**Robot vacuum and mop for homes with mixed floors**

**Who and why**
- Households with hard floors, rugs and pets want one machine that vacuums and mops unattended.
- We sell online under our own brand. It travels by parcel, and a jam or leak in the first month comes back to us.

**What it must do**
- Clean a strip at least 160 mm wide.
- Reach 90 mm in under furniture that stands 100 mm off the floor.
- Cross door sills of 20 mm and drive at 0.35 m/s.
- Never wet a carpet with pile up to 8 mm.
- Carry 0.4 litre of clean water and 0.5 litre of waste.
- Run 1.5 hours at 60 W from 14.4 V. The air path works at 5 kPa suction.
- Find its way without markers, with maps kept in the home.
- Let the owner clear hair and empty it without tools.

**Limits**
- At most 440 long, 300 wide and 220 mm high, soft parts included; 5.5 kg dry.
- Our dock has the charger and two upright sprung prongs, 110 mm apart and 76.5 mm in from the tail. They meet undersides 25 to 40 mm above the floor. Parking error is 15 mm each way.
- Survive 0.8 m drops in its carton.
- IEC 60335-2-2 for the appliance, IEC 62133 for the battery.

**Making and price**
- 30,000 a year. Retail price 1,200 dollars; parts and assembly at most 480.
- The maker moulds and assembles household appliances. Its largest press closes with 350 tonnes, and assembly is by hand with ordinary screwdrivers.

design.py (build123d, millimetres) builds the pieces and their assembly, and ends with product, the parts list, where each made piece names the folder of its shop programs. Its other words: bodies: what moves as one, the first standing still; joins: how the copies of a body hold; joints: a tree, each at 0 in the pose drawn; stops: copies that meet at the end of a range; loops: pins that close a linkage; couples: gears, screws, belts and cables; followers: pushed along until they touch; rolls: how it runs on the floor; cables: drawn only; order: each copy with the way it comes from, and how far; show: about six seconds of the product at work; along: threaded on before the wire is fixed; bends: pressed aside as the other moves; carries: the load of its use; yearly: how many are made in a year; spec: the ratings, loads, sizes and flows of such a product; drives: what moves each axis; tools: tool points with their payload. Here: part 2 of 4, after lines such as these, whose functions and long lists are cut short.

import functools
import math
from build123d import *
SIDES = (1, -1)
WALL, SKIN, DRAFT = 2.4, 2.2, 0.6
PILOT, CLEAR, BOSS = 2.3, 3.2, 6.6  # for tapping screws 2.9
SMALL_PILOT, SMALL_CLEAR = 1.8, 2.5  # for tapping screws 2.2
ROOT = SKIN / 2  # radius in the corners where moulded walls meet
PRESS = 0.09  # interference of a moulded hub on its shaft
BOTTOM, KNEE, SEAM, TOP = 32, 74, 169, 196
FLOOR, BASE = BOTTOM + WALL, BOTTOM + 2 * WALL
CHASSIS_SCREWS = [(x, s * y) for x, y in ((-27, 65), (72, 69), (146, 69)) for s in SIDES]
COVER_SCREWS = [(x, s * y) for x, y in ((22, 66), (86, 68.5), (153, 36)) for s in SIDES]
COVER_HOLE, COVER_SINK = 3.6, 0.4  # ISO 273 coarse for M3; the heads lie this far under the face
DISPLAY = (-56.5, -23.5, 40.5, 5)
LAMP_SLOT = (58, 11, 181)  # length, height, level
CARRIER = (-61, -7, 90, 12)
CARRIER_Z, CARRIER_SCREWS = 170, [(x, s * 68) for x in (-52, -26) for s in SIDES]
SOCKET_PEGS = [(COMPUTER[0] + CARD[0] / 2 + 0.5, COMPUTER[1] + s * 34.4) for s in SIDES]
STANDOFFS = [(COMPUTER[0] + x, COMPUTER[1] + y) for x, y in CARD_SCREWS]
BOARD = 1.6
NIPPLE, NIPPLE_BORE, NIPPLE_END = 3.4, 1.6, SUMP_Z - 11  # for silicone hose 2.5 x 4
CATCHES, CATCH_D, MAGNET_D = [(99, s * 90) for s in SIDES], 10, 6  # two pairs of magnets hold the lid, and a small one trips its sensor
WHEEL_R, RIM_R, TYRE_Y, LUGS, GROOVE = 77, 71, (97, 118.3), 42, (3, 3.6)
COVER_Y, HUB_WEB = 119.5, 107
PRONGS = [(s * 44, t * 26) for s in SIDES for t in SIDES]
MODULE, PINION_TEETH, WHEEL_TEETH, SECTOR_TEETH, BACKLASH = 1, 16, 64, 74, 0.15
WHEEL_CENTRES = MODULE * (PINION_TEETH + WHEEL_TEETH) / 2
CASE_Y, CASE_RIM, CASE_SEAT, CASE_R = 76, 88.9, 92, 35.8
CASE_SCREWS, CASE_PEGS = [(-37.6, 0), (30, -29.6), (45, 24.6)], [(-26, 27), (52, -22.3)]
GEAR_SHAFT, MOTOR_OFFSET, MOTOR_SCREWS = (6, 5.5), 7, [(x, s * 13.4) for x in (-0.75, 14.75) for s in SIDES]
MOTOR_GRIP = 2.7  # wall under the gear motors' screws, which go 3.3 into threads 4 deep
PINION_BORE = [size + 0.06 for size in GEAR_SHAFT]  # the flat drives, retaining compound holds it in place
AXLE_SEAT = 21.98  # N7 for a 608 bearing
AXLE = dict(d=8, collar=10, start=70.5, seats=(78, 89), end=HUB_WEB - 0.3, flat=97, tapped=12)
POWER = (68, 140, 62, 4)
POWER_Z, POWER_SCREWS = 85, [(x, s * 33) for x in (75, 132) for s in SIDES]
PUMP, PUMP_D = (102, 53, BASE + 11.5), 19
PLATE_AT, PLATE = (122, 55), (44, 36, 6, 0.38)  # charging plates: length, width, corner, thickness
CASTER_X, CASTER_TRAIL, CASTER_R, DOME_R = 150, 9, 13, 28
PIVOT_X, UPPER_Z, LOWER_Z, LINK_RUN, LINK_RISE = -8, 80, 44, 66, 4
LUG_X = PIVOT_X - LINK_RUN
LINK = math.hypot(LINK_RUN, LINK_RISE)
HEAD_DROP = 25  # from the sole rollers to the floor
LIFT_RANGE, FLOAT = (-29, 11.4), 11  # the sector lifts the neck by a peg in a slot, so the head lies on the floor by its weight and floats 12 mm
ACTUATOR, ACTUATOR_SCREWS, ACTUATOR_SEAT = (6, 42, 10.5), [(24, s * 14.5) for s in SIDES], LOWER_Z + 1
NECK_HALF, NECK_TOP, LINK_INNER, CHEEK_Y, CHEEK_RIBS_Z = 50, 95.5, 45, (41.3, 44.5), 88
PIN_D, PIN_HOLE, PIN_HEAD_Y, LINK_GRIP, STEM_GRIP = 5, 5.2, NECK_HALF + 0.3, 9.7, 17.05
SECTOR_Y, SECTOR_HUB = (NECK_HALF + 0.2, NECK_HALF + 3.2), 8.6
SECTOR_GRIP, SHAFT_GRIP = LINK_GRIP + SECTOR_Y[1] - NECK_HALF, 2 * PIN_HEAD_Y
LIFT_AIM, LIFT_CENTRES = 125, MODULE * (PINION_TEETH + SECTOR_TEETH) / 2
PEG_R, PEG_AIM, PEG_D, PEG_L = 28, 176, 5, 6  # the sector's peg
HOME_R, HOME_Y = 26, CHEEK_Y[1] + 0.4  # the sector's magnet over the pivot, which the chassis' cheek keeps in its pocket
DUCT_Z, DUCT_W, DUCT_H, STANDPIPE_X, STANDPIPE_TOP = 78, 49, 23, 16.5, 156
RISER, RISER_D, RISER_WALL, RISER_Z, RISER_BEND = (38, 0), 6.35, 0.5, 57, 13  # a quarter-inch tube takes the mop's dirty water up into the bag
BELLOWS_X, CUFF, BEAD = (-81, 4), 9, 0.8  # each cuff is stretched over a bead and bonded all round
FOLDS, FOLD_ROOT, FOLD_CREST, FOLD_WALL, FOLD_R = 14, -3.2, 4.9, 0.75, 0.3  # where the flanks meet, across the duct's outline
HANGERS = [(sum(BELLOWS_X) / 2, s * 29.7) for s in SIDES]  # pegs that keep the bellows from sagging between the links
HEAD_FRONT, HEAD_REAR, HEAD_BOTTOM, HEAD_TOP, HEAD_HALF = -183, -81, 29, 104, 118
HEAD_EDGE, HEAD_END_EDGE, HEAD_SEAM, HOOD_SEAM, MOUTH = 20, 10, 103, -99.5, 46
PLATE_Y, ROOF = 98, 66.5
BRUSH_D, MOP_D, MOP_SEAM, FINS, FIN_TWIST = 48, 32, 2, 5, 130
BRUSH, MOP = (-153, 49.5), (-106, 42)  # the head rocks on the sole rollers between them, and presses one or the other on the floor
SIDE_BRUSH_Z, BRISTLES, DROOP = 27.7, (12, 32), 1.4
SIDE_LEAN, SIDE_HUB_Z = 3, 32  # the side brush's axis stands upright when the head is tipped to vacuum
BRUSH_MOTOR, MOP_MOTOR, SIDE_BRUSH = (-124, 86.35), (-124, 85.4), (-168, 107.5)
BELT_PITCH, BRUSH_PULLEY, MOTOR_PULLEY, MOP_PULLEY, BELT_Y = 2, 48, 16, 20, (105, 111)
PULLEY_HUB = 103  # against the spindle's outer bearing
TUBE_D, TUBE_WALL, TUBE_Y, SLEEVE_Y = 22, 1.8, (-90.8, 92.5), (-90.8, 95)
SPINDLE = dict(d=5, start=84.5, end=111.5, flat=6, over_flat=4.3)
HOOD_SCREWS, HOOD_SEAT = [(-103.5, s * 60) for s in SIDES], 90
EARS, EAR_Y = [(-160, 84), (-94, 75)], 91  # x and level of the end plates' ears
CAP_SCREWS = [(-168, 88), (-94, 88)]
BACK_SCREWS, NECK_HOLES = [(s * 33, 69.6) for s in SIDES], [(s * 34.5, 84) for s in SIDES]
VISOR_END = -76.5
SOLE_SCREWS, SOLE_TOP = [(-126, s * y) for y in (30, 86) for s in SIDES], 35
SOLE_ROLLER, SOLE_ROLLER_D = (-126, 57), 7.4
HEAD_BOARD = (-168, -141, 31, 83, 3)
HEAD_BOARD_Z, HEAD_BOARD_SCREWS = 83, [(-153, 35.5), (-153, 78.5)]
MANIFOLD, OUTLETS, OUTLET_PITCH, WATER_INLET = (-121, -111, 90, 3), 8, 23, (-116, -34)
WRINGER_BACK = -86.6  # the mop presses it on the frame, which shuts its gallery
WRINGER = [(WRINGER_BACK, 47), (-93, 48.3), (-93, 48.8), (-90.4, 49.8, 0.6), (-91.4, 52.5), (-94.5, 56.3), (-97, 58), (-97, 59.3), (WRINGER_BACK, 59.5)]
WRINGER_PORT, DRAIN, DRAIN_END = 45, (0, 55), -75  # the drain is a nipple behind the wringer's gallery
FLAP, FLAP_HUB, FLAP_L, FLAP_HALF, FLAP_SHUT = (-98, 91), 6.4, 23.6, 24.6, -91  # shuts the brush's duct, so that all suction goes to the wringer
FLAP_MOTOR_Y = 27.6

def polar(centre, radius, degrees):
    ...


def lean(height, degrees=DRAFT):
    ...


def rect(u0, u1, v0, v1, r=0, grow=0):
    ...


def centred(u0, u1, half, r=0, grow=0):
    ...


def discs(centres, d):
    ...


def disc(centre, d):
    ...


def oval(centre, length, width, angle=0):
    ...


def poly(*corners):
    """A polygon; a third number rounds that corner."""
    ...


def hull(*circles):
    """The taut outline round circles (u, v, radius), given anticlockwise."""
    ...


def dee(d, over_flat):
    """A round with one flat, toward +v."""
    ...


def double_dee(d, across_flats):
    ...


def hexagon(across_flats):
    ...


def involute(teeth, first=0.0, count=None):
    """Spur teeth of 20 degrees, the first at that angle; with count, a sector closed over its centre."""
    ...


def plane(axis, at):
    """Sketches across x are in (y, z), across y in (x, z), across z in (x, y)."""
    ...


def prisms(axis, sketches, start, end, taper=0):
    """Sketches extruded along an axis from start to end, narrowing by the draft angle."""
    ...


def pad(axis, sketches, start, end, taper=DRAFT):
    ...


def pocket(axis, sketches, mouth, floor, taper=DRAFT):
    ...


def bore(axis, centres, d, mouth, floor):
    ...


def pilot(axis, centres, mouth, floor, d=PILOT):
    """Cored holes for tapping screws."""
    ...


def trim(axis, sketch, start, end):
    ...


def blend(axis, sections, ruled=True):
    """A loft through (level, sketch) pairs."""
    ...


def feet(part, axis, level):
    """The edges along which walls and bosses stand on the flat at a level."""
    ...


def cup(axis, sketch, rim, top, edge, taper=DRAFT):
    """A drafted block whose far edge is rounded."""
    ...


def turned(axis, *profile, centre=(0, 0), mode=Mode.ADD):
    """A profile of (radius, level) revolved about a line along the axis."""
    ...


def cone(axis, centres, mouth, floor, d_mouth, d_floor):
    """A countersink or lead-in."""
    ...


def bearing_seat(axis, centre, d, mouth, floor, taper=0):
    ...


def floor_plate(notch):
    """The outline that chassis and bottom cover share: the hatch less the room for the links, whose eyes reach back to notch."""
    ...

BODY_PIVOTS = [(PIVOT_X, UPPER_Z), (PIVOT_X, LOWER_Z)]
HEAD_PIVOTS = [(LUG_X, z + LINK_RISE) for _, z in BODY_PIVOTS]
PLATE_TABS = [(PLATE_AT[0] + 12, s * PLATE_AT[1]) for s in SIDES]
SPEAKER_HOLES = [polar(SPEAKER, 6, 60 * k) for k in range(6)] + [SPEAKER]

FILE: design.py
def make_bottom_cover():
    length, width, corner, thickness = PLATE
    with BuildPart() as cover:
        pad("z", floor_plate(-5), BOTTOM, FLOOR, 0)
        pad("z", disc((CASTER_X, 0), 15.2), FLOOR, BOTTOM + 12)
        bearing_seat("z", (CASTER_X, 0), 11, BOTTOM, BOTTOM + 5)
        bearing_seat("z", (CASTER_X, 0), 11, BOTTOM + 12, BOTTOM + 7)
        bore("z", [(CASTER_X, 0)], 9, BOTTOM, BOTTOM + 12)
        x, y = PLATE_AT
        pocket("z", [rect(x - length / 2, x + length / 2, s * y - width / 2, s * y + width / 2, corner, 0.2) for s in SIDES], BOTTOM, BOTTOM + thickness, 0)
        bore("z", PLATE_TABS, 4, BOTTOM, FLOOR)
        bore("z", CHASSIS_SCREWS, 6.2, BOTTOM, FLOOR)
        bore("z", SPEAKER_HOLES, 2.4, BOTTOM, FLOOR)
        bore("z", COVER_SCREWS, COVER_HOLE, BOTTOM, FLOOR)
        cone("z", COVER_SCREWS, BOTTOM, BOTTOM + COVER_HOLE / 2, 2 * COVER_HOLE, COVER_HOLE)
    return cover.part


def make_charging_plate():
    length, width, corner, thickness = PLATE
    with BuildPart() as plate:
        pad("z", centred(-length / 2, length / 2, width / 2, corner), 0, thickness, 0)
    return plate.part


def make_pump_cradle():
    with BuildPart() as cradle:
        pad("x", rect(-11.9, 11.7, -11.5, 11.5, 5), -10, 10, 0)
        bore("x", [(0, 0)], PUMP_D - 0.3, -10, 10)
    return cradle.part


def make_battery_pad():
    with BuildPart() as foam:
        pad("z", rect(-25, 25, -22, 22, 3), 0, 3, 0)
    return foam.part


DOME_TOP = BOTTOM - 1.5


def dome_form(inset):
    """A cone that slides up a sill of 20."""
    with BuildPart() as form:
        turned("z", (0, 6 + inset), (8 - inset / 3, 6 + inset, 12 - inset), (DOME_R - 0.5 - inset, 22 + inset / 2, 8 - inset), (DOME_R - inset, DOME_TOP), (0, DOME_TOP))
    return form.part


def make_caster_dome():
    hub = BOTTOM - 5
    housing = lambda grow: centred(CASTER_TRAIL - CASTER_R - 1.5, CASTER_TRAIL + CASTER_R + 1, 6.8, 2, grow)
    with BuildPart() as dome:
        add(dome_form(0))
        add(dome_form(SKIN) - prisms("z", housing(3.4), 5, hub + SKIN, DRAFT), mode=Mode.SUBTRACT)
        pocket("z", housing(0.2), 5, hub)
        turned("z", (0, hub + 1), (5, hub + 1), (5, DOME_TOP + 0.5), (3.4, DOME_TOP + 0.5), (3.4, BOTTOM), (0, BOTTOM))
        bore("z", [(0, 0)], PIN_D - 0.05, hub, BOTTOM)
        bore("y", [(CASTER_TRAIL, CASTER_R)], 2.95, -12, 12)
        for side in SIDES:
            bore("y", [(CASTER_TRAIL, CASTER_R)], 3.2, side * 30, side * 12)
    return dome.part


def make_caster_wheel():
    with BuildPart() as wheel:
        half = [(1.67, 6.3), (3.6, 6.3), (3.8, 1.3), (9.8, 1.3), (10, 5.8), (CASTER_R - 0.3, 5.8, 1.5)]
        turned("y", (1.6, 0), *half, (CASTER_R, 0), *[(c[0], -c[1], *c[2:]) for c in half[::-1]])
    return wheel.part


def clip_pin(grip):
    """A headed pin with a groove for a clip DIN 6799 4; the head bears at z = 0."""
    r, end = PIN_D / 2, -grip - 2.25
    with BuildPart() as pin:
        turned("z", (0, 1.5), (4, 1.5, 0.4), (4, 0), (r, 0), (r, -grip), (2, -grip), (2, -grip - 0.75), (r, -grip - 0.75), (r, end + 0.4), (r - 0.4, end), (0, end))
    return pin.part


def make_link_pin():
    return clip_pin(LINK_GRIP)


def make_sector_pin():
    return clip_pin(SECTOR_GRIP)


def make_tilt_shaft():
    return clip_pin(SHAFT_GRIP)


def make_caster_stem():
    return clip_pin(STEM_GRIP)


# ---------------------------------------------------------------- wheels, drawn on the right side

RIM = [(RIM_R - lean(abs(y - HUB_WEB)), y) for y in (TYRE_Y[0], HUB_WEB, COVER_Y - SKIN)]


def make_tyre():
    inner, outer = TYRE_Y
    width, depth = GROOVE
    lip = RIM_R + 0.4  # stands clear of the gate mark on the cover's edge
    with BuildPart() as tyre:
        turned("y", *RIM[::-1], (WHEEL_R, inner), (WHEEL_R - lean(outer - inner), outer, 1), (lip, outer), (lip, RIM[-1][1]))
        groove = rect(WHEEL_R - depth, WHEEL_R + 3, -width / 2, width / 2, 1)
        pocket("y", [groove.moved(Rot(0, 0, 360 * (k + 0.5) / LUGS)) for k in range(LUGS)], outer, inner)
    return tyre.part


def make_wheel_hub():
    inner, outer, face = TYRE_Y[0], COVER_Y - SKIN, HUB_WEB + WALL
    with BuildPart() as hub:
        turned("y", (0, 96), (6.1, 96), (6.3, HUB_WEB), (RIM_R - 2.6, HUB_WEB), (RIM_R - 2.4, inner), *RIM,
               (RIM_R - 2.4, outer), (RIM_R - 2.6, face), (0, face))
        pad("y", disc((0, 0), 24) - disc((0, 0), 20.4), face, outer)
        pad("y", [rect(11, RIM_R - 2, -0.9, 0.9).moved(Rot(0, 0, 45 * k)) for k in range(8)], face, outer - 0.6)
        pad("y", disc((0, 0), 34) - disc((0, 0), 30), HUB_WEB, 98.5)  # labyrinth against hair
        bore("y", [(0, 0)], AXLE["d"] + 0.12, 96, AXLE["flat"] + 0.5)
        pocket("y", double_dee(AXLE["d"] + 0.12, 2 * AXLE_FLATS[1][2] + 0.12), AXLE["flat"] + 0.5, HUB_WEB, 0)
        bore("y", [(0, 0)], 4.4, HUB_WEB, face)
        pocket("y", [rect(x - 4 * math.copysign(1, x), x + math.copysign(0.1, x), z - 4.3, z + 4.3) for x, z in PRONGS], face, HUB_WEB, 0)
    return hub.part


def make_wheel_cover():
    under = COVER_Y - SKIN
    with BuildPart() as cover:
        turned("y", (0, under), (RIM_R - 0.4, under), (RIM_R - 0.4, COVER_Y, 1), (0, COVER_Y))
        for x, z in PRONGS:  # snap arms whose ramps let go when the cover is prised
            s = math.copysign(1, x)
            arm = poly((x - s * 1.5, under), (x, under), (x, HUB_WEB), (x + s * 0.75, HUB_WEB - 0.6), (x + s * 0.75, HUB_WEB - 1), (x - s * 0.4, HUB_WEB - 3), (x - s * 1.3, HUB_WEB - 3))
            pad("z", arm, z - 4, z + 4, 0)
    return cover.part


CASE_MOTOR_SCREWS = [(WHEEL_CENTRES + x, z) for x, z in MOTOR_SCREWS]


def case_outline(grow=0):
    return hull((0, 0, CASE_R + grow), (*CASE_MOTOR_SCREWS[3], 5.8 + grow), (*CASE_MOTOR_SCREWS[2], 5.8 + grow))


def make_gear_case():
    seat = AXLE["seats"][0]
    with BuildPart() as case:
        pad("y", [case_outline(), discs(CASE_SCREWS + CASE_PEGS, 7)], CASE_RIM, CASE_Y)
        pad("y", disc((0, 0), 27), CASE_Y, seat - 9)
        fillet(feet(case, "y", CASE_Y), ROOT)
        add(cup("y", case_outline(-2), CASE_RIM, CASE_Y + WALL, 1), mode=Mode.SUBTRACT)
        pad("y", discs(CASE_MOTOR_SCREWS, 6), CASE_Y + WALL, CASE_Y + MOTOR_GRIP, 0)
        bearing_seat("y", (0, 0), AXLE_SEAT, CASE_Y + WALL, seat - 7)
        bore("y", [(0, 0)], 18, seat - 9, seat)
        bore("y", [(WHEEL_CENTRES, 0)], 12.3, CASE_Y, CASE_Y + WALL)
        bore("y", CASE_MOTOR_SCREWS, 3.4, CASE_Y, CASE_Y + MOTOR_GRIP)
        pilot("y", CASE_SCREWS, CASE_RIM, CASE_Y)
        pocket("y", discs(CASE_PEGS, 3.02), CASE_RIM, CASE_Y)
    return case.part


def make_gear_cover():
    seat, outside = AXLE["seats"][1], CASE_RIM + SKIN
    with BuildPart() as cover:
        pad("y", [case_outline(), discs(CASE_SCREWS + CASE_PEGS, 7)], CASE_RIM, outside, 0)
        pad("y", disc((0, 0), 27), outside, seat + 9)
        fillet(feet(cover, "y", outside), ROOT)
        pad("y", discs(CASE_SCREWS, 7), outside, CASE_SEAT, 0)
        pad("y", discs(CASE_PEGS, 3.04), CASE_RIM, CASE_RIM - 3, 0)
        bearing_seat("y", (0, 0), AXLE_SEAT, CASE_RIM, seat + 7)
        bore("y", [(0, 0)], 18, seat, seat + 9)
        bore("y", CASE_SCREWS, CLEAR, CASE_RIM, CASE_SEAT)
    return cover.part


def make_wheel_gear():
    start, end = 81.3, 88.3
    with BuildPart() as gear:
        pad("y", involute(WHEEL_TEETH, 180 / WHEEL_TEETH), start, end, 0)
        for face, floor in ((start, start + 2.2), (end, end - 2.2)):
            pocket("y", disc((0, 0), 55.5) - disc((0, 0), 16), face, floor, 2)
        pocket("y", double_dee(AXLE["collar"] - PRESS, 2 * AXLE_FLATS[0][2] - PRESS), start, end, 0)
    return gear.part


def make_pinion():
    with BuildPart() as pinion:
        pad("y", involute(PINION_TEETH), 4, 12, 0)
        pocket("y", dee(*PINION_BORE), 4, 12, 0)
    return pinion.part


def axle_profile():
    r, collar, start, end = AXLE["d"] / 2, AXLE["collar"] / 2, AXLE["start"], AXLE["end"]
    a, b = AXLE["seats"]
    return [(r - 0.5, start), (r, start + 0.5), (r, a), (collar, a), (collar, b), (r, b), (r, end - 0.5), (r - 0.5, end)]


AXLE_FLATS = [(81.3, AXLE["seats"][1], AXLE["collar"] / 2 - 0.8), (AXLE["flat"], AXLE["end"], AXLE["d"] / 2 - 1)]  # from, to, level


def make_axle():
    with BuildPart() as axle:
        turned("y", (0, AXLE["start"]), *axle_profile(), (0, AXLE["end"]))
        for start, end, level in AXLE_FLATS:
            for side in SIDES:
                pocket("z", rect(-6, 6, start, end), side * 6, side * level, 0)
        bore("y", [(0, 0)], 4, AXLE["end"], AXLE["end"] - AXLE["tapped"] + 2)
        bore("y", [(0, 0)], 3.3, AXLE["end"], AXLE["end"] - AXLE["tapped"])
    return axle.part


# ---------------------------------------------------------------- lift

def neck_section(inset):
    half, foot = NECK_HALF - inset, 60
    spread = lean(NECK_TOP - foot) * bool(inset)
    return poly((-half - spread, foot), (half + spread, foot), (half, NECK_TOP - inset, 9 - inset), (-half, NECK_TOP - inset, 9 - inset))


def neck_outline():
    return hull((*HEAD_PIVOTS[0], 6), (-62, 73, 3), (-20, 73, 3), (*BODY_PIVOTS[0], 8), (-6, NECK_TOP - 2, 3), (-72.8, NECK_TOP - 2, 3))


def neck_cutaway():
    return prisms("z", centred(-32, 10, LINK_INNER + 0.35), 70, 100, DRAFT)[0]


def float_slot():
    """The neck hangs on the sector's peg at the top of this slot.."""
    with BuildSketch() as slot:
        SlotArc(CenterArc(BODY_PIVOTS[0], PEG_R, PEG_AIM + 0.2, FLOAT - 0.4, mode=Mode.PRIVATE), PEG_D + 0.2)
    return slot.sketch


def neck_holes(side):
    """The right rear eye turns on the sector's hub."""
    return [disc(HEAD_PIVOTS[0], PIN_HOLE)] + ([disc(BODY_PIVOTS[0], SECTOR_HUB + 0.2), float_slot()] if side > 0 else [disc(BODY_PIVOTS[0], PIN_HOLE)])


def make_neck_cover():
    """The upper link."""
    with BuildPart() as cover:
        pad("x", neck_section(0), -85, 5, 0)
        pocket("x", neck_section(WALL), -85, 5, 0)
        for side in SIDES:  # ribs that thicken the eyes
            pad("z", [rect(x - r, x + r, side * LINK_INNER, side * (NECK_HALF - 0.6)) for x, r in ((LUG_X, 6.5), (PIVOT_X, 8.5))], NECK_TOP - WALL, 70)
        add(prisms("x", neck_section(0), -85, 5), mode=Mode.INTERSECT)
        trim("y", neck_outline(), -60, 60)
        add(neck_cutaway(), mode=Mode.SUBTRACT)
        pocket("y", poly((-78, 92.5), (-73, 92.5), (-78, NECK_TOP)), -26, 26, 0)  # clears the bellows' cuff
        pad("z", discs(HANGERS, 3.6), NECK_TOP - WALL, DUCT_Z - 3)
        for side in SIDES:
            pocket("y", neck_holes(side), side * NECK_HALF, side * 44, 0)
    return cover.part


def make_lift_sector():
    """Drawn about the upper pivot.."""
    inner, outer = SECTOR_Y
    peg, magnet, near = polar((0, 0), PEG_R, PEG_AIM), (0, HOME_R), LINK_INNER + 0.2
    teeth = involute(SECTOR_TEETH, LIFT_AIM - 6.5 * 360 / SECTOR_TEETH, 11)
    web = hull((0, 0, 7.5), (*magnet, 5), (*polar((0, 0), 30, 102), 4), (*polar((0, 0), 30, 135), 4), (*peg, 4.5))
    with BuildPart() as sector:
        pad("y", (teeth - disc((0, 0), 65)) & rect(-40, 40, 20.5, 40), near, outer, 0)
        pad("y", web, inner, outer, 0)
        pad("y", disc(peg, PEG_D), inner, inner - PEG_L)
        pad("y", disc((0, 0), SECTOR_HUB), inner, near, 0)
        pad("y", disc(magnet, MAGNET_D + 3.2), inner, HOME_Y)
        bore("y", [magnet], MAGNET_D - PRESS, HOME_Y, HOME_Y + 3)
        bore("y", [(0, 0)], PIN_HOLE, near, outer)
    return sector.part


LINK_BOX = (-LINK + 12, -21)

def make_lower_link():
    eyes = [(0, 0), (-LINK, 0)]
    with BuildPart() as link:
        pad("y", oval((-LINK / 2, 0), LINK + 12, 12), NECK_HALF, NECK_HALF - WALL, 0)
        pad("y", discs(eyes, 11.6), NECK_HALF - WALL, LINK_INNER, 0)
        pad("y", centred(*LINK_BOX, 6, 2), NECK_HALF - WALL, 30)
        add(cup("y", centred(LINK_BOX[0] + 2, LINK_BOX[1] - 2, 4, 0.6), 30, NECK_HALF - WALL, 0.4), mode=Mode.SUBTRACT)
        bore("y", eyes, PIN_HOLE, NECK_HALF, LINK_INNER)
    return link.part


def make_link_plate():
    """Ties the lower links together and guards the bellows and the drain hose."""
    front, rear = LINK_BOX[0] + 2.2, LINK_BOX[1] - 2.2
    outline = lambda inset, r: centred(front, rear, NECK_HALF - WALL - 0.4, r, -inset) + centred(front + 5, -15, 22, r, -inset)
    with BuildPart() as plate:
        pad("z", outline(0, 2.4), 3.8, -3.7)
        add(cup("z", outline(1.8, 3), 3.8, -1.8, 0.9), mode=Mode.SUBTRACT)
        pocket("z", centred(front - 2, 0, 9), 3.8, -1.8)
    return plate.part


def bellows_form(inside=False):
    """Oval, of Shore 85 A, with a cuff at each end. Its deep folds take the head's whole stroke and stand as rings against the suction.."""
    start, end = BELLOWS_X
    plain = -0.25 if inside else 1.5
    groove = [(CUFF - 2.6, plain), (CUFF - 2.2, plain + BEAD), (CUFF - 0.5, plain + BEAD)] * inside
    cuff = [(0, plain), *groove, (CUFF + 0.5, plain)]
    step = (end - start - 2 * cuff[-1][0]) / (2 * FOLDS)
    wall = inside * FOLD_WALL * math.hypot(step, FOLD_CREST - FOLD_ROOT) / step
    folds = [(start + cuff[-1][0] + k * step, (FOLD_CREST if k % 2 else FOLD_ROOT) - wall, FOLD_R + FOLD_WALL * (k % 2 != inside)) for k in range(1, 2 * FOLDS)]
    rows = [(start + x, grow) for x, grow in cuff] + folds + [(end - x, grow) for x, grow in cuff[::-1]]
    section = poly(*[(x, DUCT_Z + DUCT_H / 2 + grow, *r) for x, grow, *r in rows], (end, DUCT_Z), (start, DUCT_Z))
    flat = (DUCT_W - DUCT_H) / 2
    with BuildPart() as form:
        pad("y", section, -flat, flat, 0)
        mirror(about=plane("z", DUCT_Z))
        for side in SIDES:
            revolve(section.face().moved(plane("y", side * flat).location), Axis((0, side * flat, DUCT_Z), (-side, 0, 0)), 180)
    return form.part


def make_bellows():
    outside, inside = bellows_form(), bellows_form(inside=True)
    with BuildPart() as bellows:
        add(outside)
        pad("z", oval((HANGERS[0][0], 0), 2 * HANGERS[0][1] + 6, 6, 90), DUCT_Z - 1.5, DUCT_Z + 1.5, 0)
        bore("z", HANGERS, 3, DUCT_Z - 1.5, DUCT_Z + 1.5)
        add(inside, mode=Mode.SUBTRACT)
    return bellows.part


# ---------------------------------------------------------------- head

def head_section(inset=0):
    front, rear, bottom, top = HEAD_FRONT + inset, HEAD_REAR - inset, HEAD_BOTTOM + inset, HEAD_TOP - inset
    return poly((front, bottom, 14 - inset), (rear, bottom, 16 - inset), (rear, top, HEAD_EDGE - inset), (front + lean(top - bottom), top, HEAD_EDGE - inset))


def duct_section(grow=0):
    return oval((0, DUCT_Z), DUCT_W + 2 * grow, DUCT_H + 2 * grow)


def make_hood():
    with BuildPart() as hood:
        pad("y", (head_section() - head_section(SKIN)) & rect(-190, HOOD_SEAM, MOUTH, 110), 0.2 - HEAD_SEAM, HEAD_SEAM - 0.2, 0)
        pad("z", discs(HOOD_SCREWS, BOSS), HEAD_TOP - 1.5, HOOD_SEAT)
        pilot("z", HOOD_SCREWS, HOOD_SEAT, HOOD_SEAT + 9)
    return hood.part


def visor_section(grow):
    return rect(-NECK_HALF, NECK_HALF, 60, NECK_TOP, 9, 1.1 + grow)


def make_head_back():
    with BuildPart() as back:
        land = HEAD_BOTTOM + 1.8  # a flat for the gate on the lower edge
        shape = poly((-91, land), (-70, land), (-70, 110), (HOOD_SEAM + 0.3, 110), (HOOD_SEAM + 0.3, 70), (-91, 70))
        pad("y", (head_section() - head_section(SKIN)) & shape, 0.2 - HEAD_SEAM, HEAD_SEAM - 0.2, 0)
        # visor over the neck cover's front edge, which stands back to swing
        arch = (visor_section(1.6) - visor_section(0)) & rect(-60, 60, 89, 110)
        add(prisms("x", arch, -92, VISOR_END, DRAFT)[0] - prisms("y", head_section(SKIN / 2), -60, 60)[0])
        pocket("x", [duct_section(BEAD + 0.25)] + [rect(s * 40.7, s * 45.1, 41.5, 91, 1.5) for s in SIDES], HEAD_REAR + 1, -90, 0)
        bore("x", BACK_SCREWS, CLEAR, HEAD_REAR, -85)
        bore("x", [DRAIN], 9, HEAD_REAR, -85)
        pocket("x", [oval((y - math.copysign(4.5, y), z), 16, 7) for y, z in NECK_HOLES], HEAD_REAR + 1, -86, 0)  # harness and hose are laid in from the duct's opening
    return back.part


BRUSH_ROOM = BRUSH_D + 3
DUCT_FRONT, DUCT_BACK, DUCT_HALF = -154, -92.5, 27.2  # the box over the brush's throat
SOLE_ROLLERS = [(SOLE_ROLLER[0], s * SOLE_ROLLER[1]) for s in SIDES]
SOLE_ROLLER_Z = HEAD_DROP + SOLE_ROLLER_D / 2


def throat():
    return prisms("z", poly((-150.5, -21, 2), (-140, -21), (-132.5, -14), (-132.5, 14), (-140, 21), (-150.5, 21, 2)), 80, 64, 1)[0]


def drain_bore():
    return prisms("x", disc(DRAIN, 4.3), DRAIN_END, -87.5, DRAFT)[0]


def make_head_frame():
    """Both roller chambers, with the lugs for the links."""
    ceiling, axis_z = ROOF - 2, BRUSH[1]
    with BuildSketch() as section:
        add(disc(BRUSH, BRUSH_ROOM + 4))
        add(poly((-140, SOLE_TOP), (-110, SOLE_TOP), (-110, 42), (-84.5, 42), (-84.2, ROOF, 2), (-126.3, ROOF, 2), (-126.35, 63.6), (-140, 63.6)))
        add(disc(BRUSH, BRUSH_ROOM), mode=Mode.SUBTRACT)
        add(poly((-190, 20), (-127.15, 20), (-127.5, axis_z), (-190, axis_z)), mode=Mode.SUBTRACT)
        add(poly((-124.8, 20), (-86.1, 20), (-86.6, ceiling, 0.6), (-124.3, ceiling, 2.5)), mode=Mode.SUBTRACT)
    (_, upper), (_, lower) = HEAD_PIVOTS
    lug = poly((-85, lower - 5.5), (LUG_X + 5.5, lower - 5.5, 5.4), (LUG_X + 5.9, ceiling), (LUG_X + 5.5, upper + 5.5, 5.4), (LUG_X - 2, upper + 5.5),
               (-87, upper + 2.5), (-108, ROOF - 1), (-85, ROOF - 1))  # its top falls away under the neck cover's front edge
    with BuildPart() as frame:
        pad("y", section.sketch, -PLATE_Y, PLATE_Y, 0)
        for side in SIDES:
            thickness = poly((side * 41.4, 40), (side * 44.4, 40), (side * 44.7, ceiling), (side * 44.4, 92), (side * 41.4, 92), (side * 41.1, ceiling))
            add(prisms("y", lug, -50, 50)[0] & prisms("x", thickness, -110, -60)[0])
            fillet(frame.edges(Select.NEW), 0.5)
        bore("y", HEAD_PIVOTS, PIN_HOLE, -50, 50)
        pad("z", discs(SOLE_SCREWS, 4.6), 63.6, SOLE_TOP)
        pilot("z", SOLE_SCREWS, SOLE_TOP, SOLE_TOP + 7.5, SMALL_PILOT)
        pad("z", [rect(x - 1.1, x + 1.1, y + s * 5.8, y + s * 8.2) for x, y in SOLE_ROLLERS for s in SIDES], SOLE_TOP, SOLE_ROLLER_Z + 1.3, 0)
        # on the roofs
        pad("z", discs(HOOD_SCREWS, 10.8), ROOF, HOOD_SEAT)
        fillet(feet(frame, "z", ROOF), 1)
        pocket("z", discs(HOOD_SCREWS, 6.8), ceiling, HOOD_SEAT - WALL)
        bore("z", HOOD_SCREWS, CLEAR, HOOD_SEAT, HOOD_SEAT - WALL)
        for x, level in EARS:
            screws = [(x, s * EAR_Y) for s in SIDES]
            pad("z", discs(screws, BOSS), level - 9.2, level)
            pilot("z", screws, level, level - 8.4)
        pad("z", discs(HEAD_BOARD_SCREWS, 5), 76, HEAD_BOARD_Z)
        pilot("z", HEAD_BOARD_SCREWS, HEAD_BOARD_Z, 77.2, SMALL_PILOT)
        pad("z", [rect(-92.5, HEAD_REAR - SKIN, y - 2.9, y + 2.9) for y, _ in BACK_SCREWS], ceiling, BACK_SCREWS[0][1] + 3.3)
        pilot("x", BACK_SCREWS, HEAD_REAR, -91.3)
        pad("z", disc(WATER_INLET, NIPPLE + 0.2), ROOF, ROOF + 8)
        bore("z", [WATER_INLET], NIPPLE_BORE, ROOF + 8, ceiling)
        pad("z", centred(*MANIFOLD, -1.7) - centred(*MANIFOLD, -2.7), ceiling, ceiling - 0.8, 1)  # tongue that locates the manifold
        pad("z", [rect(-131.6, -126, s * (DUCT_HALF - 2), s * (DUCT_HALF + 0.4)) for s in SIDES], 63.6, ROOF, 0)  # dams under the duct's walls
        turned("x", (0, -85), (RISER_D / 2 + 0.15, -85), (RISER_D / 2, DRAIN_END - 1), (RISER_D / 2 - 0.3, DRAIN_END), (0, DRAIN_END), centre=DRAIN)
        add(drain_bore(), mode=Mode.SUBTRACT)
        add(throat(), mode=Mode.SUBTRACT)
    return frame.part


def duct_bore():
    return prisms("x", duct_section(-1.5), BELLOWS_X[0] + CUFF, FLAP[0] + 2, DRAFT)[0]


def duct_roof(wall):
    """The box from the side: its roof steps up over the open flap, and again over the flap's hub."""
    x, z = FLAP
    low, tip = z - FLAP_HUB / 2 + wall, x - FLAP_L - 0.6 - wall
    r = [0.8] if wall else []
    return poly((-160, 60), (-85, 60), (-85, z + 5 + wall), (x - 4.6 - wall, z + 5 + wall), (x - 5 - wall, low + 2, *r), (tip, low + 2), (tip - 0.2, low, *r), (-160, low))


def flap_holes(side):
    return prisms("y", disc(FLAP, 4.2 if side > 0 else 3.2), side * 30, side * 24)[0]


def duct_room():
    """Its corners are rounded, but for those beside the flap's seat."""
    x, z = FLAP
    seat = x + FLAP_HUB / 2 + 0.1 + lean(z - ROOF, 1)
    with BuildPart() as room:
        pad("z", centred(DUCT_FRONT + 1.6, seat, DUCT_HALF - 1.7), ROOF, 100, 1)
        trim("y", duct_roof(0), -30, 30)
        floor, back = room.faces().sort_by(Axis.Z)[0], room.faces().sort_by(Axis.X)[-1]
        fillet(room.edges() - floor.edges() - back.edges().filter_by_position(Axis.Z, ROOF, z), 0.8)
    return room.part


def make_head_duct():
    """Open below, where it is welded on the frame."""
    x, z = FLAP
    box, end = centred(DUCT_FRONT, DUCT_BACK, DUCT_HALF, 2), BELLOWS_X[0] + CUFF
    with BuildPart() as duct:
        pad("z", box, DUCT_Z, ROOF)
        pad("z", box, DUCT_Z, 100)
        trim("y", duct_roof(1.8), -30, 30)
        pad("x", duct_section(), DUCT_BACK - 1, end, 0)
        pad("x", duct_section(BEAD), end - 2.1, end - 0.6, 0)
        pad("y", rect(x - 5, x + 3.5, z - 6.7, z + 6.7), DUCT_HALF - 1, FLAP_MOTOR_Y, 0)  # seat and jaws for the flap's motor
        pad("y", [rect(x - 5, x + 3.5, z + s * 5.05, z + s * 6.7) for s in SIDES], FLAP_MOTOR_Y, FLAP_MOTOR_Y + 9)
        add([duct_room(), duct_bore(), *[flap_holes(s) for s in SIDES]], mode=Mode.SUBTRACT)
        bore("y", [BRUSH], BRUSH_ROOM + 4, -30, 30)
    return duct.part


def make_flap():
    """Drawn open, about its axis.."""
    r = FLAP_HUB / 2
    with BuildPart() as flap:
        pad("y", disc((0, 0), FLAP_HUB) + poly((0, 0), (-r, 0), (-r - 1.2, 1.8 - r), (-FLAP_L, 1.8 - r), (-FLAP_L, -r), (0, -r)), -FLAP_HALF, FLAP_HALF, 0)
        pocket("z", centred(-1.5, 1.5, FLAP_HALF - 8.5, 0.5), r, 1.8 - r)
        pocket("y", dee(3.08, 2.58), FLAP_HALF, FLAP_HALF - 7, 0)  # the flat drives, adhesive takes up the play
        bore("y", [(0, 0)], 2.95, -FLAP_HALF, 7 - FLAP_HALF)
    return flap.part


def make_manifold():
    ceiling = ROOF - 2
    with BuildPart() as manifold:
        pad("z", centred(*MANIFOLD), ceiling, ceiling - 4.6, 1)
        pocket("z", centred(*MANIFOLD, -1.6), ceiling, ceiling - 3, 1)
        bore("z", [(WATER_INLET[0] + 1.5, OUTLET_PITCH * (k - (OUTLETS - 1) / 2)) for k in range(OUTLETS)], 0.8, ceiling - 3, ceiling - 5)
    return manifold.part


def door_outline(grow=0):
    r = MOP_D / 2 + 1.6 + grow
    top = MOP[1] + 1 + r
    return poly((MOP[0] - r, 20), (-75, 20), (-75, top), (MOP[0] - r, top, r))


def wringer_hole():
    return poly((-86.1, 46.5), (-93.4, 48), (-93.4, 53.8), (-97.3, 57.6), (-97.3, 59.8), (-86.1, 59.8))


BRUSH_MOTOR_SCREWS = [(BRUSH_MOTOR[0] + s * 8, BRUSH_MOTOR[1]) for s in SIDES]
MOP_MOTOR_SCREWS = [polar(MOP_MOTOR, 11, angle) for angle in (20, 200)]


def end_plate(side, roller, motor, motor_screws):
    """What both end plates share: rim, ears, motor seat and spindle housing.."""
    inside, outside = side * PLATE_Y, side * (PLATE_Y + WALL)
    with BuildPart() as plate:
        pad("y", head_section(WALL), inside, side * (HEAD_SEAM + 2), 1)
        pocket("y", head_section(WALL + 1.7), side * (HEAD_SEAM + 2), outside, 1)
        pad("y", (head_section() - head_section(WALL + 0.6)) & rect(-190, -91.3, 20, MOUTH - 0.2), inside, side * (HEAD_SEAM - 0.2))
        for x, level in EARS:
            pad("y", rect(x - 4, x + 4, level, level + WALL, 0, lean(PLATE_Y - EAR_Y - 3)), inside, side * (EAR_Y - 4.5))
            bore("z", [(x, side * EAR_Y)], CLEAR, level - 1, level + WALL + 1)
        pad("y", disc(roller, 14.4), inside, side * 91, 1)
        pad("y", disc(roller, 15.6), outside, side * 103, 2)
        bearing_seat("y", roller, 11, side * 91, side * 96, DRAFT)
        bearing_seat("y", roller, 11, side * 103, side * 98, DRAFT)
        bore("y", [roller], 9, side * 91, side * 103)
        bore("y", [motor], 10.6, inside, outside)  # 0.3 of play each way sets the belt's tension
        bore("y", motor_screws, 3.1, inside, outside)
        bore("y", CAP_SCREWS, CLEAR, inside, outside)
    return plate.part


def make_left_plate():
    with BuildPart() as plate:
        add(end_plate(-1, BRUSH, BRUSH_MOTOR, BRUSH_MOTOR_SCREWS))
        pocket("y", disc(MOP, MOP_D + 1.6), -110, -PLATE_Y, 1)
        pocket("y", poly((-86.1, 46.5), (-93.4, 48), (-102, 55), (-97.3, 59.8), (-86.1, 59.8)), -PLATE_Y - WALL, -PLATE_Y, 0)
    return plate.part


SIDE_MOTOR_Z, SIDE_LEAD = 38.5, (-170, 79)


def make_right_plate():
    x, y = SIDE_BRUSH
    outside = PLATE_Y + WALL
    with BuildPart() as plate:
        add(end_plate(1, MOP, MOP_MOTOR, MOP_MOTOR_SCREWS))
        pad("y", disc(BRUSH, 18.4) - disc(BRUSH, 15) - rect(BRUSH[0] - 7.1, BRUSH[0] + 7.1, 30, BRUSH[1]), PLATE_Y, 92.5, 1)  # clip for the brush roll's bearing cap
        pocket("y", wringer_hole(), PLATE_Y, outside, 0)
        # pocket for the side brush's motor
        leaning = lambda half, low, high: rect(-half, half, low, high).moved(Pos(x, SIDE_HUB_Z) * Rot(0, 0, -SIDE_LEAN) * Pos(0, SIDE_MOTOR_Z - SIDE_HUB_Z))
        pad("y", leaning(7.8, -1.8, 26), outside, y + 3)
        pocket("y", leaning(6.15, -0.1, 24.2), y + 3, y - 5)
        pocket("y", leaning(2.6, -3, 27), y + 3, y - 2.6)
        pocket("y", rect(x - 5.7, x + 5.7, 20, 36), 106, y - 5.5)
        bore("y", [SIDE_LEAD], 7.6, PLATE_Y, outside)  # passes the plug
    return plate.part


def end_form(side, inset):
    return cup("y", head_section(inset), side * HEAD_SEAM, side * (HEAD_HALF - inset), HEAD_END_EDGE - inset, 1)


def end_cap(side, pulleys):
    """pulleys: centre and outer face of each moulded pulley, which a ring keeps on its shaft."""
    with BuildPart() as cap:
        add(end_form(side, 0))
        add(end_form(side, SKIN), mode=Mode.SUBTRACT)
        pad("y", discs(CAP_SCREWS, BOSS), side * (HEAD_HALF - 1.4), side * (PLATE_Y + WALL))
        pilot("y", CAP_SCREWS, side * PLATE_Y, side * (HEAD_HALF - 3))
        for centre, face in pulleys:
            pad("y", disc(centre, 7) - disc(centre, 4.4), side * (HEAD_HALF - 1.4), side * (face + 0.5))
    return cap.part


def make_left_cap():
    with BuildPart() as cap:
        add(end_cap(-1, [(BRUSH, SPINDLE["end"])]))
        pocket("y", door_outline(), -HEAD_HALF - 1, -PLATE_Y)
    return cap.part


def brush_notch():
    return prisms("z", oval((SIDE_BRUSH[0], SIDE_BRUSH[1] - 5), 21.4, 11.4, 90), 25, 37)[0]


def make_right_cap():
    x, y = SIDE_BRUSH
    with BuildPart() as cap:
        add(end_cap(1, [(MOP, SPINDLE["end"]), (MOP_MOTOR, sum(BELT_Y) - PULLEY_HUB)]))
        pad("y", rect(x - 0.5, x + 2.5, SIDE_MOTOR_Z + 4, SIDE_MOTOR_Z + 22), HEAD_HALF - 1.4, y + 5)  # holds the motor in its pocket
        add(brush_notch(), mode=Mode.SUBTRACT)
    return cap.part


BARB_Y = 0.6 - PLATE_Y


def door_trim():
    return prisms("y", door_outline(-0.15), -90, -HEAD_HALF - 1, DRAFT)[0]


def door_grip():
    """A notch in the lower edge, and behind the face a hollow that a fingertip hooks from below."""
    left, right, floor = MOP[0] - 6.5, MOP[0] + 11.5, -HEAD_SEAM - 2
    hollow = prisms("z", rect(left, right, -HEAD_HALF + SKIN, floor, 1), 20, MOP[1] - 0.5, DRAFT)[0]
    return hollow + prisms("x", poly((-125, 20), (floor - 3, 20), (floor - 3, 35), (-125, 35)), left + 0.3, right - 0.3)[0]


def make_door():
    x, z = MOP
    face, rim, r = 1 - HEAD_HALF, -HEAD_SEAM, MOP_D / 2 + 0.5
    ring = disc(MOP, 2 * r + 0.3) - disc(MOP, 2 * r - 3.4)
    within = end_form(-1, 1) + prisms("y", head_section(1), rim, -90)
    with BuildPart() as door:
        add(end_form(-1, 0))
        add(end_form(-1, SKIN) - prisms("y", rect(x - 8.5, x + 13.5, 20, z + 1.5), face, rim, DRAFT), mode=Mode.SUBTRACT)
        add(prisms("y", disc(MOP, 19), face, -92, DRAFT)[0] & within)  # takes the mop's bearing cap
        pad("y", ring & rect(x - 12, x + 7, z + 8, z + 20), face, -PLATE_Y)  # this lug and the two below centre it in the end plate
        add([lug & within for lug in prisms("y", ring & rect(x - 20, x + 20, z - 9.4, z - 4.2), face, -PLATE_Y, DRAFT)])
        pad("y", rect(-90.5, -88.5, 49, 56), -116.2, -110.1)  # keeps the wringer in
        for s in SIDES:  # snap arms, 0.7 deep in the end plate; their ramps let go at about 14 N
            steps = [(-1.7, face), (0.75, face), (0.6, rim), (-0.1, rim + 2.4), (-0.1, -PLATE_Y), (0.8, BARB_Y), (0.8, -97), (-0.6, -95.2), (-1.4, -95.2)]
            arm = prisms("z", poly(*[(x + s * (r + u), y) for u, y in steps]), z - 3, z + 3)[0]
            add(arm & prisms("y", rect(x - 30, x + 30, z - 2.1, z + 2.1), face, -95, DRAFT)[0])
        add(door_grip(), mode=Mode.SUBTRACT)
        pocket("y", disc(MOP, 15.25), -92, -97.9)
        pocket("y", disc(MOP, 13.4), -97.9, rim)
        pocket("y", rect(x - 5, x + 5, z + 1.5, z + 5.6, 1.8), rim, face + 1.2)
        add(door_trim(), mode=Mode.INTERSECT)
    return door.part


def wringer_ports():
    """Two ports in the bottom of the trough behind the edge."""
    return prisms("x", [oval((s * WRINGER_PORT, 50.7), 8, 1.7) for s in SIDES], -86, -93, DRAFT)


def make_wringer():
    gallery = poly((-86, 49.3), (-88.9, 49.6, 0.8), (-89.9, 53.3), (-93.3, 57.5, 0.6), (-86, 58))
    dam = poly((-90, 48.5), (-93, 48.5), (-93, 55), (-90, 55))
    with BuildPart() as wringer:
        pad("y", poly(*WRINGER), -PLATE_Y - WALL - 1, PLATE_Y + WALL, 0)
        pad("x", rect(-110, -PLATE_Y - WALL, 45.6, 59.5, 0.5), WRINGER_BACK, -91.5, 1)  # grip
        pocket("x", rect(-108.2, -102.3, 47.4, 57.7, 0.8), WRINGER_BACK, -89.7, 1)
        for start in (SLEEVE_Y[0], SLEEVE_Y[1] - 2):  # dams shut the trough at both ends of the mop
            add(prisms("y", dam, -100, 100)[0] & prisms("x", rect(start, start + 2, 45, 62), -90, -93, 1)[0])
        for start, end in ((-99.8, -54), (-52, 52), (54, 98.8)):  # the gallery, between two hollows that keep the wall even
            add(prisms("y", gallery, -100, 100)[0] & prisms("x", rect(start, end, 45, 62), -86, -95, 1)[0], mode=Mode.SUBTRACT)
        add(wringer_ports(), mode=Mode.SUBTRACT)
        add(prisms("x", rect(-112, PLATE_Y + WALL, 40, 65), WRINGER_BACK, -98, 1), mode=Mode.INTERSECT)
    return wringer.part


SOLE, SOLE_FOOT, SOLE_RAMP = (-133.2, -120.6, PLATE_Y - 0.3), HEAD_DROP + 0.8, 30


def sole_section(inset=0):
    """Ramps ahead of the rollers and behind them lead the head up a step."""
    x, foot = SOLE_ROLLER[0], SOLE_FOOT + inset
    ends = [(x + s * 12, foot + lean(12 - 2.3, SOLE_RAMP)) for s in SIDES]
    return poly((x - 2.3, foot), (x + 2.3, foot), ends[0], (x + 12, SOLE_TOP), (x - 12, SOLE_TOP), ends[1])


def make_sole_bar():
    with BuildPart() as bar:
        pad("z", centred(*SOLE), SOLE_TOP, SOLE_FOOT)
        trim("y", sole_section(), -100, 100)
        bays = [(-24.5, 24.5), (35.5, 46.5), (67.5, 80.5), (-46.5, -35.5), (-80.5, -67.5), (91.5, 96), (-96, -91.5)]
        hollow = prisms("y", sole_section(2), -100, 100)[0]
        for bay in prisms("z", [rect(SOLE[0] + 1.8, SOLE[1] - 1.8, a, b, 1) for a, b in bays], SOLE_TOP, SOLE_FOOT, 1):
            room = (bay & hollow).solid()
            add(room.fillet(0.7, room.edges().filter_by_position(Axis.Z, SOLE_FOOT, SOLE_FOOT + 4.5)), mode=Mode.SUBTRACT)
        pocket("z", [rect(x - 4.1, x + 4.1, y - 5.7, y + 5.7, 0.6) for x, y in SOLE_ROLLERS], SOLE_TOP, SOLE_FOOT, 1)
        pocket("z", [rect(x - 1.36, x + 1.36, y - 8.5, y + 8.5) for x, y in SOLE_ROLLERS], SOLE_TOP, SOLE_ROLLER_Z - 1.25, 1)
        pocket("z", discs(SOLE_SCREWS, 5.4), SOLE_FOOT, SOLE_TOP - 3)
        bore("z", SOLE_SCREWS, SMALL_CLEAR, SOLE_FOOT, SOLE_TOP)
    return bar.part


def make_sole_lip():
    with BuildPart() as lip:
        pad("z", rect(-SOLE[2] + 1, SOLE[2] - 1, 0, 8, 0.5), 0, 1, 0)
    return lip.part


def make_sole_roller():
    with BuildPart() as roller:
        half = [(1.4, 5), (SOLE_ROLLER_D / 2 - 1, 5), (SOLE_ROLLER_D / 2 - 0.1, 3.6)]
        turned("y", (1.35, 0), *half, (SOLE_ROLLER_D / 2, 0), *[(r, -y) for r, y in half[::-1]])
    return roller.part


# Rollers are drawn about their axis with the driven end toward +y.
TUBE_BORE = TUBE_D - 2 * TUBE_WALL
PLUG_R = TUBE_BORE / 2 - 0.08  # leaves a gap for the glue


def make_roller_tube():
    with BuildPart() as tube:
        pad("y", disc((0, 0), TUBE_D) - disc((0, 0), TUBE_BORE), *TUBE_Y, 0)
    return tube.part


DOG_AF, DOG_CROWN, CUP_MOUTH = 11.1, 86, 88.8


def make_drive_cup():
    base, throat = CUP_MOUTH - 11, CUP_MOUTH - 1.4
    with BuildPart() as plug:
        turned("y", (0, base), (PLUG_R - 0.6, base), (PLUG_R - 0.11, base + 0.6), (PLUG_R, CUP_MOUTH), (0, CUP_MOUTH))
        add(blend("y", [(CUP_MOUTH, hexagon(14.2)), (throat, hexagon(DOG_AF + 0.35)), (base + 2, hexagon(DOG_AF + 0.2))]), mode=Mode.SUBTRACT)
    return plug.part


def make_idler_plug():
    end, r = TUBE_Y[0], PLUG_R
    with BuildPart() as plug:
        turned("y", (2.48, end - 0.7), (3.4, end - 0.7), (3.4, end + 0.6), (8, end + 0.6), (8.3, end), (r, end), (r - 0.09, end + 8.4), (r - 0.6, end + 9), (r - 1.6, end + 9),
               (r - 1.8, end + 2), (4.6, end + 2), (4.4, end + 9), (2.8, end + 9), (2.7, end + 5.3), (2.48, end + 5.3))
        pocket("y", centred(r - 0.5, r + 1, 4), end + 9, end)  # a flat for the gate, which the glue fills
    return plug.part


def make_bearing_cap():
    """A soft boot: its lip keeps the bearing, and it gives as it passes the jaws of the clip."""
    with BuildPart() as cap:
        turned("y", (4.2, -97.8), (7.1, -97.8), (7.45, -97.4), (7.45, -90.8), (5.6, -90.8), (5.1, -91.3), (5.1, -91.5), (5.35, -91.5), (5.35, -96.5), (4.2, -96.5))
    return cap.part


def make_drive_dog():
    """A ball-ended hexagon: its point finds the cup from 4 mm off, and the roller swings 15 degrees on its crown."""
    rows = [(4.4, 9), (1.1, DOG_AF), (-1.1, DOG_AF), (-2.6, 10.2), (-5.5, 5)]
    with BuildPart() as dog:
        add(blend("y", [(DOG_CROWN + y, hexagon(across)) for y, across in rows]))
        pad("y", disc((0, 0), 6.8), DOG_CROWN + rows[0][0], 91, 0)
        pocket("y", dee(SPINDLE["d"] - PRESS, SPINDLE["over_flat"] - PRESS), SPINDLE["start"] - 0.5, SPINDLE["start"] + SPINDLE["flat"], 0)
        bore("y", [(0, 0)], SPINDLE["d"] - PRESS, SPINDLE["start"] + SPINDLE["flat"], 91)
    return dog.part


def spindle_profile():
    r, start, end = SPINDLE["d"] / 2, SPINDLE["start"], SPINDLE["end"]
    return [(r - 0.3, start), (r, start + 0.3), (r, end - 0.3), (r - 0.3, end)]


SPINDLE_FLATS = [(a, a + SPINDLE["flat"], SPINDLE["over_flat"] - SPINDLE["d"] / 2) for a in (SPINDLE["start"], SPINDLE["end"] - SPINDLE["flat"])]


def make_spindle():
    with BuildPart() as spindle:
        turned("y", (0, SPINDLE["start"]), *spindle_profile(), (0, SPINDLE["end"]))
        for start, end, level in SPINDLE_FLATS:
            pocket("z", rect(-4, 4, start, end), 4, level, 0)
    return spindle.part


def make_brush_fins():
    """Helical rubber fins on a sleeve, moulded over the roller tube."""
    start, end = TUBE_Y[0] + 0.8, TUBE_Y[1] - 1
    root, tip, step = TUBE_D / 2 + 1.6, BRUSH_D / 2 - 0.02, 360 / FINS
    with BuildSketch(plane("y", end)) as section:
        with BuildLine():
            for k in range(FINS):
                at = lambda r, off: polar((0, 0), r, k * step + off)
                Polyline(at(root, -6), at(tip, -1.6), at(tip, 1.6), at(root, 6))
                ThreePointArc(at(root, 6), at(root, step / 2), at(root, step - 6))
        make_face()
    with BuildPart() as fins:
        add(Solid.extrude_linear_with_rotation(section.sketch.face(), (0, end, 0), (0, start - end, 0), FIN_TWIST))
        bore("y", [(0, 0)], TUBE_D, start, end)
    return fins.part


def make_mop_sleeve():
    with BuildPart() as sleeve:
        seam = poly((0, 0), *[polar((0, 0), MOP_D, -90 + s * MOP_SEAM / 2) for s in SIDES])
        pad("y", disc((0, 0), MOP_D) - disc((0, 0), TUBE_D) - seam, *SLEEVE_Y, 0)
    return sleeve.part


def pitch_radius(teeth):
    return teeth * BELT_PITCH / (2 * math.pi)


def belt_teeth(teeth):
    """A GT2 pulley's outline, with a groove toward +u."""
    r = pitch_radius(teeth) - 0.25
    flank = [(-0.72, 0), (-0.52, 0.5), (-0.24, 0.76), (0.24, 0.76), (0.52, 0.5), (0.72, 0)]
    return poly(*[polar((0, 0), r - depth, 360 * k / teeth + math.degrees(along / r)) for k in range(teeth) for along, depth in flank])


def pulley(teeth):
    start, end = BELT_Y[0] - 0.3, SPINDLE["end"]
    with BuildPart() as wheel:
        pad("y", belt_teeth(teeth), start, end, 0)
        pad("y", disc((0, 0), 2 * pitch_radius(teeth) + 1.6), start, start - 1.2, 0)
        pad("y", disc((0, 0), 6.8), start - 1.2, PULLEY_HUB, 0)
        if teeth > 30:
            add(cup("y", disc((0, 0), 2 * pitch_radius(teeth) - 6) - disc((0, 0), 9.4), end, start + 1.2, ROOT, 1), mode=Mode.SUBTRACT)
        bore("y", [(0, 0)], SPINDLE["d"] - PRESS, PULLEY_HUB, end - SPINDLE["flat"])
        pocket("y", dee(SPINDLE["d"] - PRESS, SPINDLE["over_flat"] - PRESS), end - SPINDLE["flat"], end, 0)
    return wheel.part


def make_brush_pulley():
    return pulley(BRUSH_PULLEY)


def make_mop_pulley():
    return pulley(MOP_PULLEY)


def make_side_brush():
    """A hub with one soft arm that points to +x; its bristles slope down to press on the floor."""
    low, root, tip = SIDE_BRUSH_Z, *BRISTLES
    slope = poly((root - 1, low), (root, low), (tip, low - DROOP), (tip, low - DROOP + 1), (root, low + 1.1), (root - 1, low + 1.1))
    fan = [poly((root - 1, 1.3 * k - 0.5), (tip, 2.6 * k - 0.4), (tip, 2.6 * k + 0.4), (root - 1, 1.3 * k + 0.5)) for k in (-1, 0, 1)]
    with BuildPart() as brush:
        turned("z", (0, low), (3.1, low), (5, low + 1.1), (4.9, 35.5), (0, 35.5))
        pad("z", poly((0, -2), (root, -2), (root, 2), (0, 2)), low, low + 1.1, 0)
        add([bristle & prisms("y", slope, -5, 5)[0] for bristle in prisms("z", fan, low - 3, low + 2)])
        pocket("z", dee(2.7, 2.2), 35.5, low + 0.8, 0)
    return brush.part


def make_display_window():
    with BuildPart() as window:
        pad("z", centred(*DISPLAY), 0, 1, 0)
    return window.part


def make_lamp_window():
    with BuildPart() as window:
        pad("z", oval((0, 0), *LAMP_SLOT[:2]), 0, 1, 0)
    return window.part


SINK = dict(width=44, height=12, base=2.5, fin=1.4, fins=9, length=54)


def sink_section():
    """Corners of the extrusion: its base lies on v = 0, its fins stand toward +v."""
    left, pitch = -SINK["width"] / 2, (SINK["width"] - SINK["fin"]) / (SINK["fins"] - 1)
    corners = [(-left, 0), (left, 0)]
    for k in range(SINK["fins"]):
        a, b = left + k * pitch, left + k * pitch + SINK["fin"]
        corners += [(a, SINK["base"])] * (k > 0) + [(a, SINK["height"]), (b, SINK["height"])] + [(b, SINK["base"])] * (k < SINK["fins"] - 1)
    return corners


def make_heat_sink():
    with BuildPart() as sink:
        pad("x", poly(*sink_section()), -SINK["length"] / 2, SINK["length"] / 2, 0)
    return sink.part


def bare_board(outline, screws, hole):
    with BuildPart() as board:
        pad("z", outline, 0, BOARD, 0)
        bore("z", screws, hole, 0, BOARD)
    return board.part


def make_power_board():
    return bare_board(centred(*POWER), POWER_SCREWS, CLEAR)


def make_carrier_board():
    holes = [disc(peg, d) for peg, d in zip(SOCKET_PEGS, (1.6, 1.1))] + [discs(STANDOFFS, 3.7)]
    return bare_board(centred(*CARRIER) - holes, CARRIER_SCREWS, CLEAR)


def make_head_board():
    return bare_board(rect(*HEAD_BOARD), HEAD_BOARD_SCREWS, SMALL_CLEAR)

# ---------------------------------------------------------------- bought parts

def pan_screw(d, length, head, height, point=0.0):
    r = d / 2
    tip = [(0, -length), (0.1 * d, -length), (r, point - length)] if point else [(0, -length), (r - 0.12 * d, -length), (r, 0.12 * d - length)]
    with BuildPart() as screw:
        turned("z", *tip, (r, 0), (head / 2, 0), (head / 2, 0.5 * height), (0.32 * head, height), (0, height))
        pocket("z", rect(-r, r, -0.12 * d, 0.12 * d) + rect(-0.12 * d, 0.12 * d, -r, r), height, 0.4 * height, 0)
    return screw.part


@functools.cache
def tapping_screw(d, length):
    return pan_screw(d, length, 1.9 * d, 0.83 * d, 0.8 * d)


def countersunk_screw(d, length, head, point=0.0):
    with BuildPart() as screw:
        turned("z", (0, -length), (0.3 if point else d / 2 - 0.35, -length), (d / 2, (point or 0.35) - length), (d / 2, (d - head) / 2), (head / 2, 0), (0, 0))
        pocket("z", rect(-d / 2, d / 2, -0.12 * d, 0.12 * d) + rect(-0.12 * d, 0.12 * d, -d / 2, d / 2), 0, -1.2, 0)
    return screw.part


def ring(outside, inside, height):
    with BuildPart() as part:
        pad("z", disc((0, 0), outside) - disc((0, 0), inside) if inside else disc((0, 0), outside), 0, height, 0)
    return part.part


def dowel(d, length):
    with BuildPart() as pin:
        turned("z", (0, 0), (d / 2 - 0.3, 0), (d / 2, 0.3), (d / 2, length - 0.3), (d / 2 - 0.3, length), (0, length))
    return pin.part


def make_clip():
    with BuildPart() as clip:
        pad("z", disc((0, 0), 9) - disc((0, 0), 4) - poly((0, -1.6), (5, -2), (5, 2), (0, 1.6)), 0, 0.7, 0)
    return clip.part


def make_gear_motor():
    """37 mm spur gear motor with encoder: its face on y = 0, its shaft toward +y."""
    with BuildPart() as motor:
        turned("y", (0, 0), (18.5, 0), (18.5, -22), (17.2, -22), (17.2, -52.8), (16, -52.8), (16, -65.8, 1.5), (0, -65.8), centre=(MOTOR_OFFSET, 0))
        pad("y", disc((0, 0), 12), 0, 3, 0)
        bore("y", [(0, 0)], 6.1, 3, -6)
        bore("y", MOTOR_SCREWS, 3, 0, -4)
    return motor.part


def motor_shaft(d, over_flat, start, flat, end):
    with BuildPart() as shaft:
        pad("y", disc((0, 0), d), start, flat, 0)
        pad("y", dee(d, over_flat) if over_flat else disc((0, 0), d), flat, end, 0)
    return shaft.part


def can_motor(d, steps, shaft, screws):
    """A round motor with its face on y = 0; steps are (diameter, end) behind it."""
    with BuildPart() as motor:
        at = 0
        for size, end in steps:
            pad("y", disc((0, 0), size), at, end, 0)
            at = end
        pad("y", disc((0, 0), 10), 0, 2, 0)
        pad("y", [rect(-1.4, 1.4, s * d / 3 - 0.25, s * d / 3 + 0.25) for s in SIDES], at, at - 4, 0)  # tags
        bore("y", [(0, 0)], shaft + 0.1, 2, -6)
        bore("y", screws, 2.5, 0, -3.6)
    return motor.part


def make_small_motor():
    """N20 gear motor: its face on z = 0, its shaft toward -z."""
    with BuildPart() as motor:
        pad("z", rect(-6, 6, -5, 5), 0, 9, 0)
        pad("z", disc((0, 0), 12) & rect(-6, 6, -5, 5), 9, 24, 0)
        pad("z", disc((0, 0), 4), 0, -0.8, 0)
        pad("z", [rect(s * 1.5, s * 1.8, -0.8, 0.8) for s in SIDES], 24, 27, 0)
        bore("z", [(0, 0)], 3.1, -0.8, 4)
    return motor.part


def make_small_motor_shaft():
    with BuildPart() as shaft:
        pad("z", disc((0, 0), 3), 3.9, -1.5, 0)
        pad("z", dee(3, 2.5), -1.5, -9.5, 0)
    return shaft.part


def make_tilt_actuator():
    """Its axis is x, through the origin; two ears take the screws."""
    start, end, half = ACTUATOR
    (x, y), seat = ACTUATOR_SCREWS[0], ACTUATOR_SEAT - LOWER_Z
    with BuildPart() as case:
        pad("x", rect(-half, half, -6.8, 6.8, 2), start, end, 0)
        pad("z", oval((x, 0), 2 * y + 7, 7, 90), seat, seat + 2, 0)
        bore("z", ACTUATOR_SCREWS, CLEAR, seat, seat + 2)
        pocket("x", rect(-3.55, 3.55, -3.55, 3.55), start, start + 20, 0)
    return case.part


def make_tilt_rod():
    with BuildPart() as rod:
        pad("y", disc((PIVOT_X, 0), 9) + centred(PIVOT_X, ACTUATOR[0] + 12, 3.5), -3.5, 3.5, 0)
        bore("y", [(PIVOT_X, 0)], PIN_D + 0.05, -3.5, 3.5)
    return rod.part


def make_motor_pulley():
    with BuildPart() as wheel:
        pad("y", belt_teeth(MOTOR_PULLEY), BELT_Y[0] - 0.3, BELT_Y[1] + 0.3, 0)
        pad("y", disc((0, 0), 13), BELT_Y[0] - 0.3, BELT_Y[0] - 1.5, 0)
        pad("y", disc((0, 0), 13), BELT_Y[1] + 0.3, BELT_Y[1] + 1, 0)
        bore("y", [(0, 0)], 2.28, 100, 115)
    return wheel.part


def belt_run(a, teeth_a, b, teeth_b):
    """The pitch line round two pulleys: a function of (distance, offset), its length, and the angle of a tooth on each pulley."""
    ra, rb, apart = pitch_radius(teeth_a), pitch_radius(teeth_b), math.dist(a, b)
    aim, tilt = math.degrees(math.atan2(b[1] - a[1], b[0] - a[0])), math.degrees(math.asin((ra - rb) / apart))
    straight, wrap_b, wrap_a = apart * math.cos(math.radians(tilt)), rb * math.radians(180 - 2 * tilt), ra * math.radians(180 + 2 * tilt)
    leave, back = aim - 90 + tilt, aim + 90 - tilt
    length = 2 * straight + wrap_a + wrap_b

    def point(s, out):
        if s < straight:
            return polar(polar(a, ra + out, leave), s, leave + 90)
        if s < straight + wrap_b:
            return polar(b, rb + out, leave + math.degrees((s - straight) / rb))
        if s < length - wrap_a:
            return polar(polar(b, rb + out, back), s - straight - wrap_b, back + 90)
        return polar(a, ra + out, back + math.degrees((s - length + wrap_a) / ra))

    pitch = length / round(length / BELT_PITCH)
    tooth = lambda centre, s: math.degrees(math.atan2(*[p - c for p, c in zip(point((s // pitch + 0.5) * pitch, 0), centre)][::-1]))
    return point, length, tooth(a, length - wrap_a / 2), tooth(b, straight + wrap_b / 2)


BRUSH_BELT, MOP_BELT = (BRUSH, BRUSH_PULLEY, BRUSH_MOTOR, MOTOR_PULLEY), (MOP, MOP_PULLEY, MOP_MOTOR, MOP_PULLEY)


def timing_belt(a, teeth_a, b, teeth_b):
    point, length, _, _ = belt_run(a, teeth_a, b, teeth_b)
    count = round(length / BELT_PITCH)
    flank = [(-0.66, 0.22), (-0.46, 0.7), (-0.2, 0.94), (0.2, 0.94), (0.46, 0.7), (0.66, 0.22)]
    inside = poly(*[point((k + 0.5) * length / count + along, -depth) for k in range(count) for along, depth in flank])
    with BuildPart() as belt:
        pad("y", hull((*a, pitch_radius(teeth_a) + 0.4), (*b, pitch_radius(teeth_b) + 0.4)) - inside, 0, BELT_Y[1] - BELT_Y[0], 0)
    return belt.part
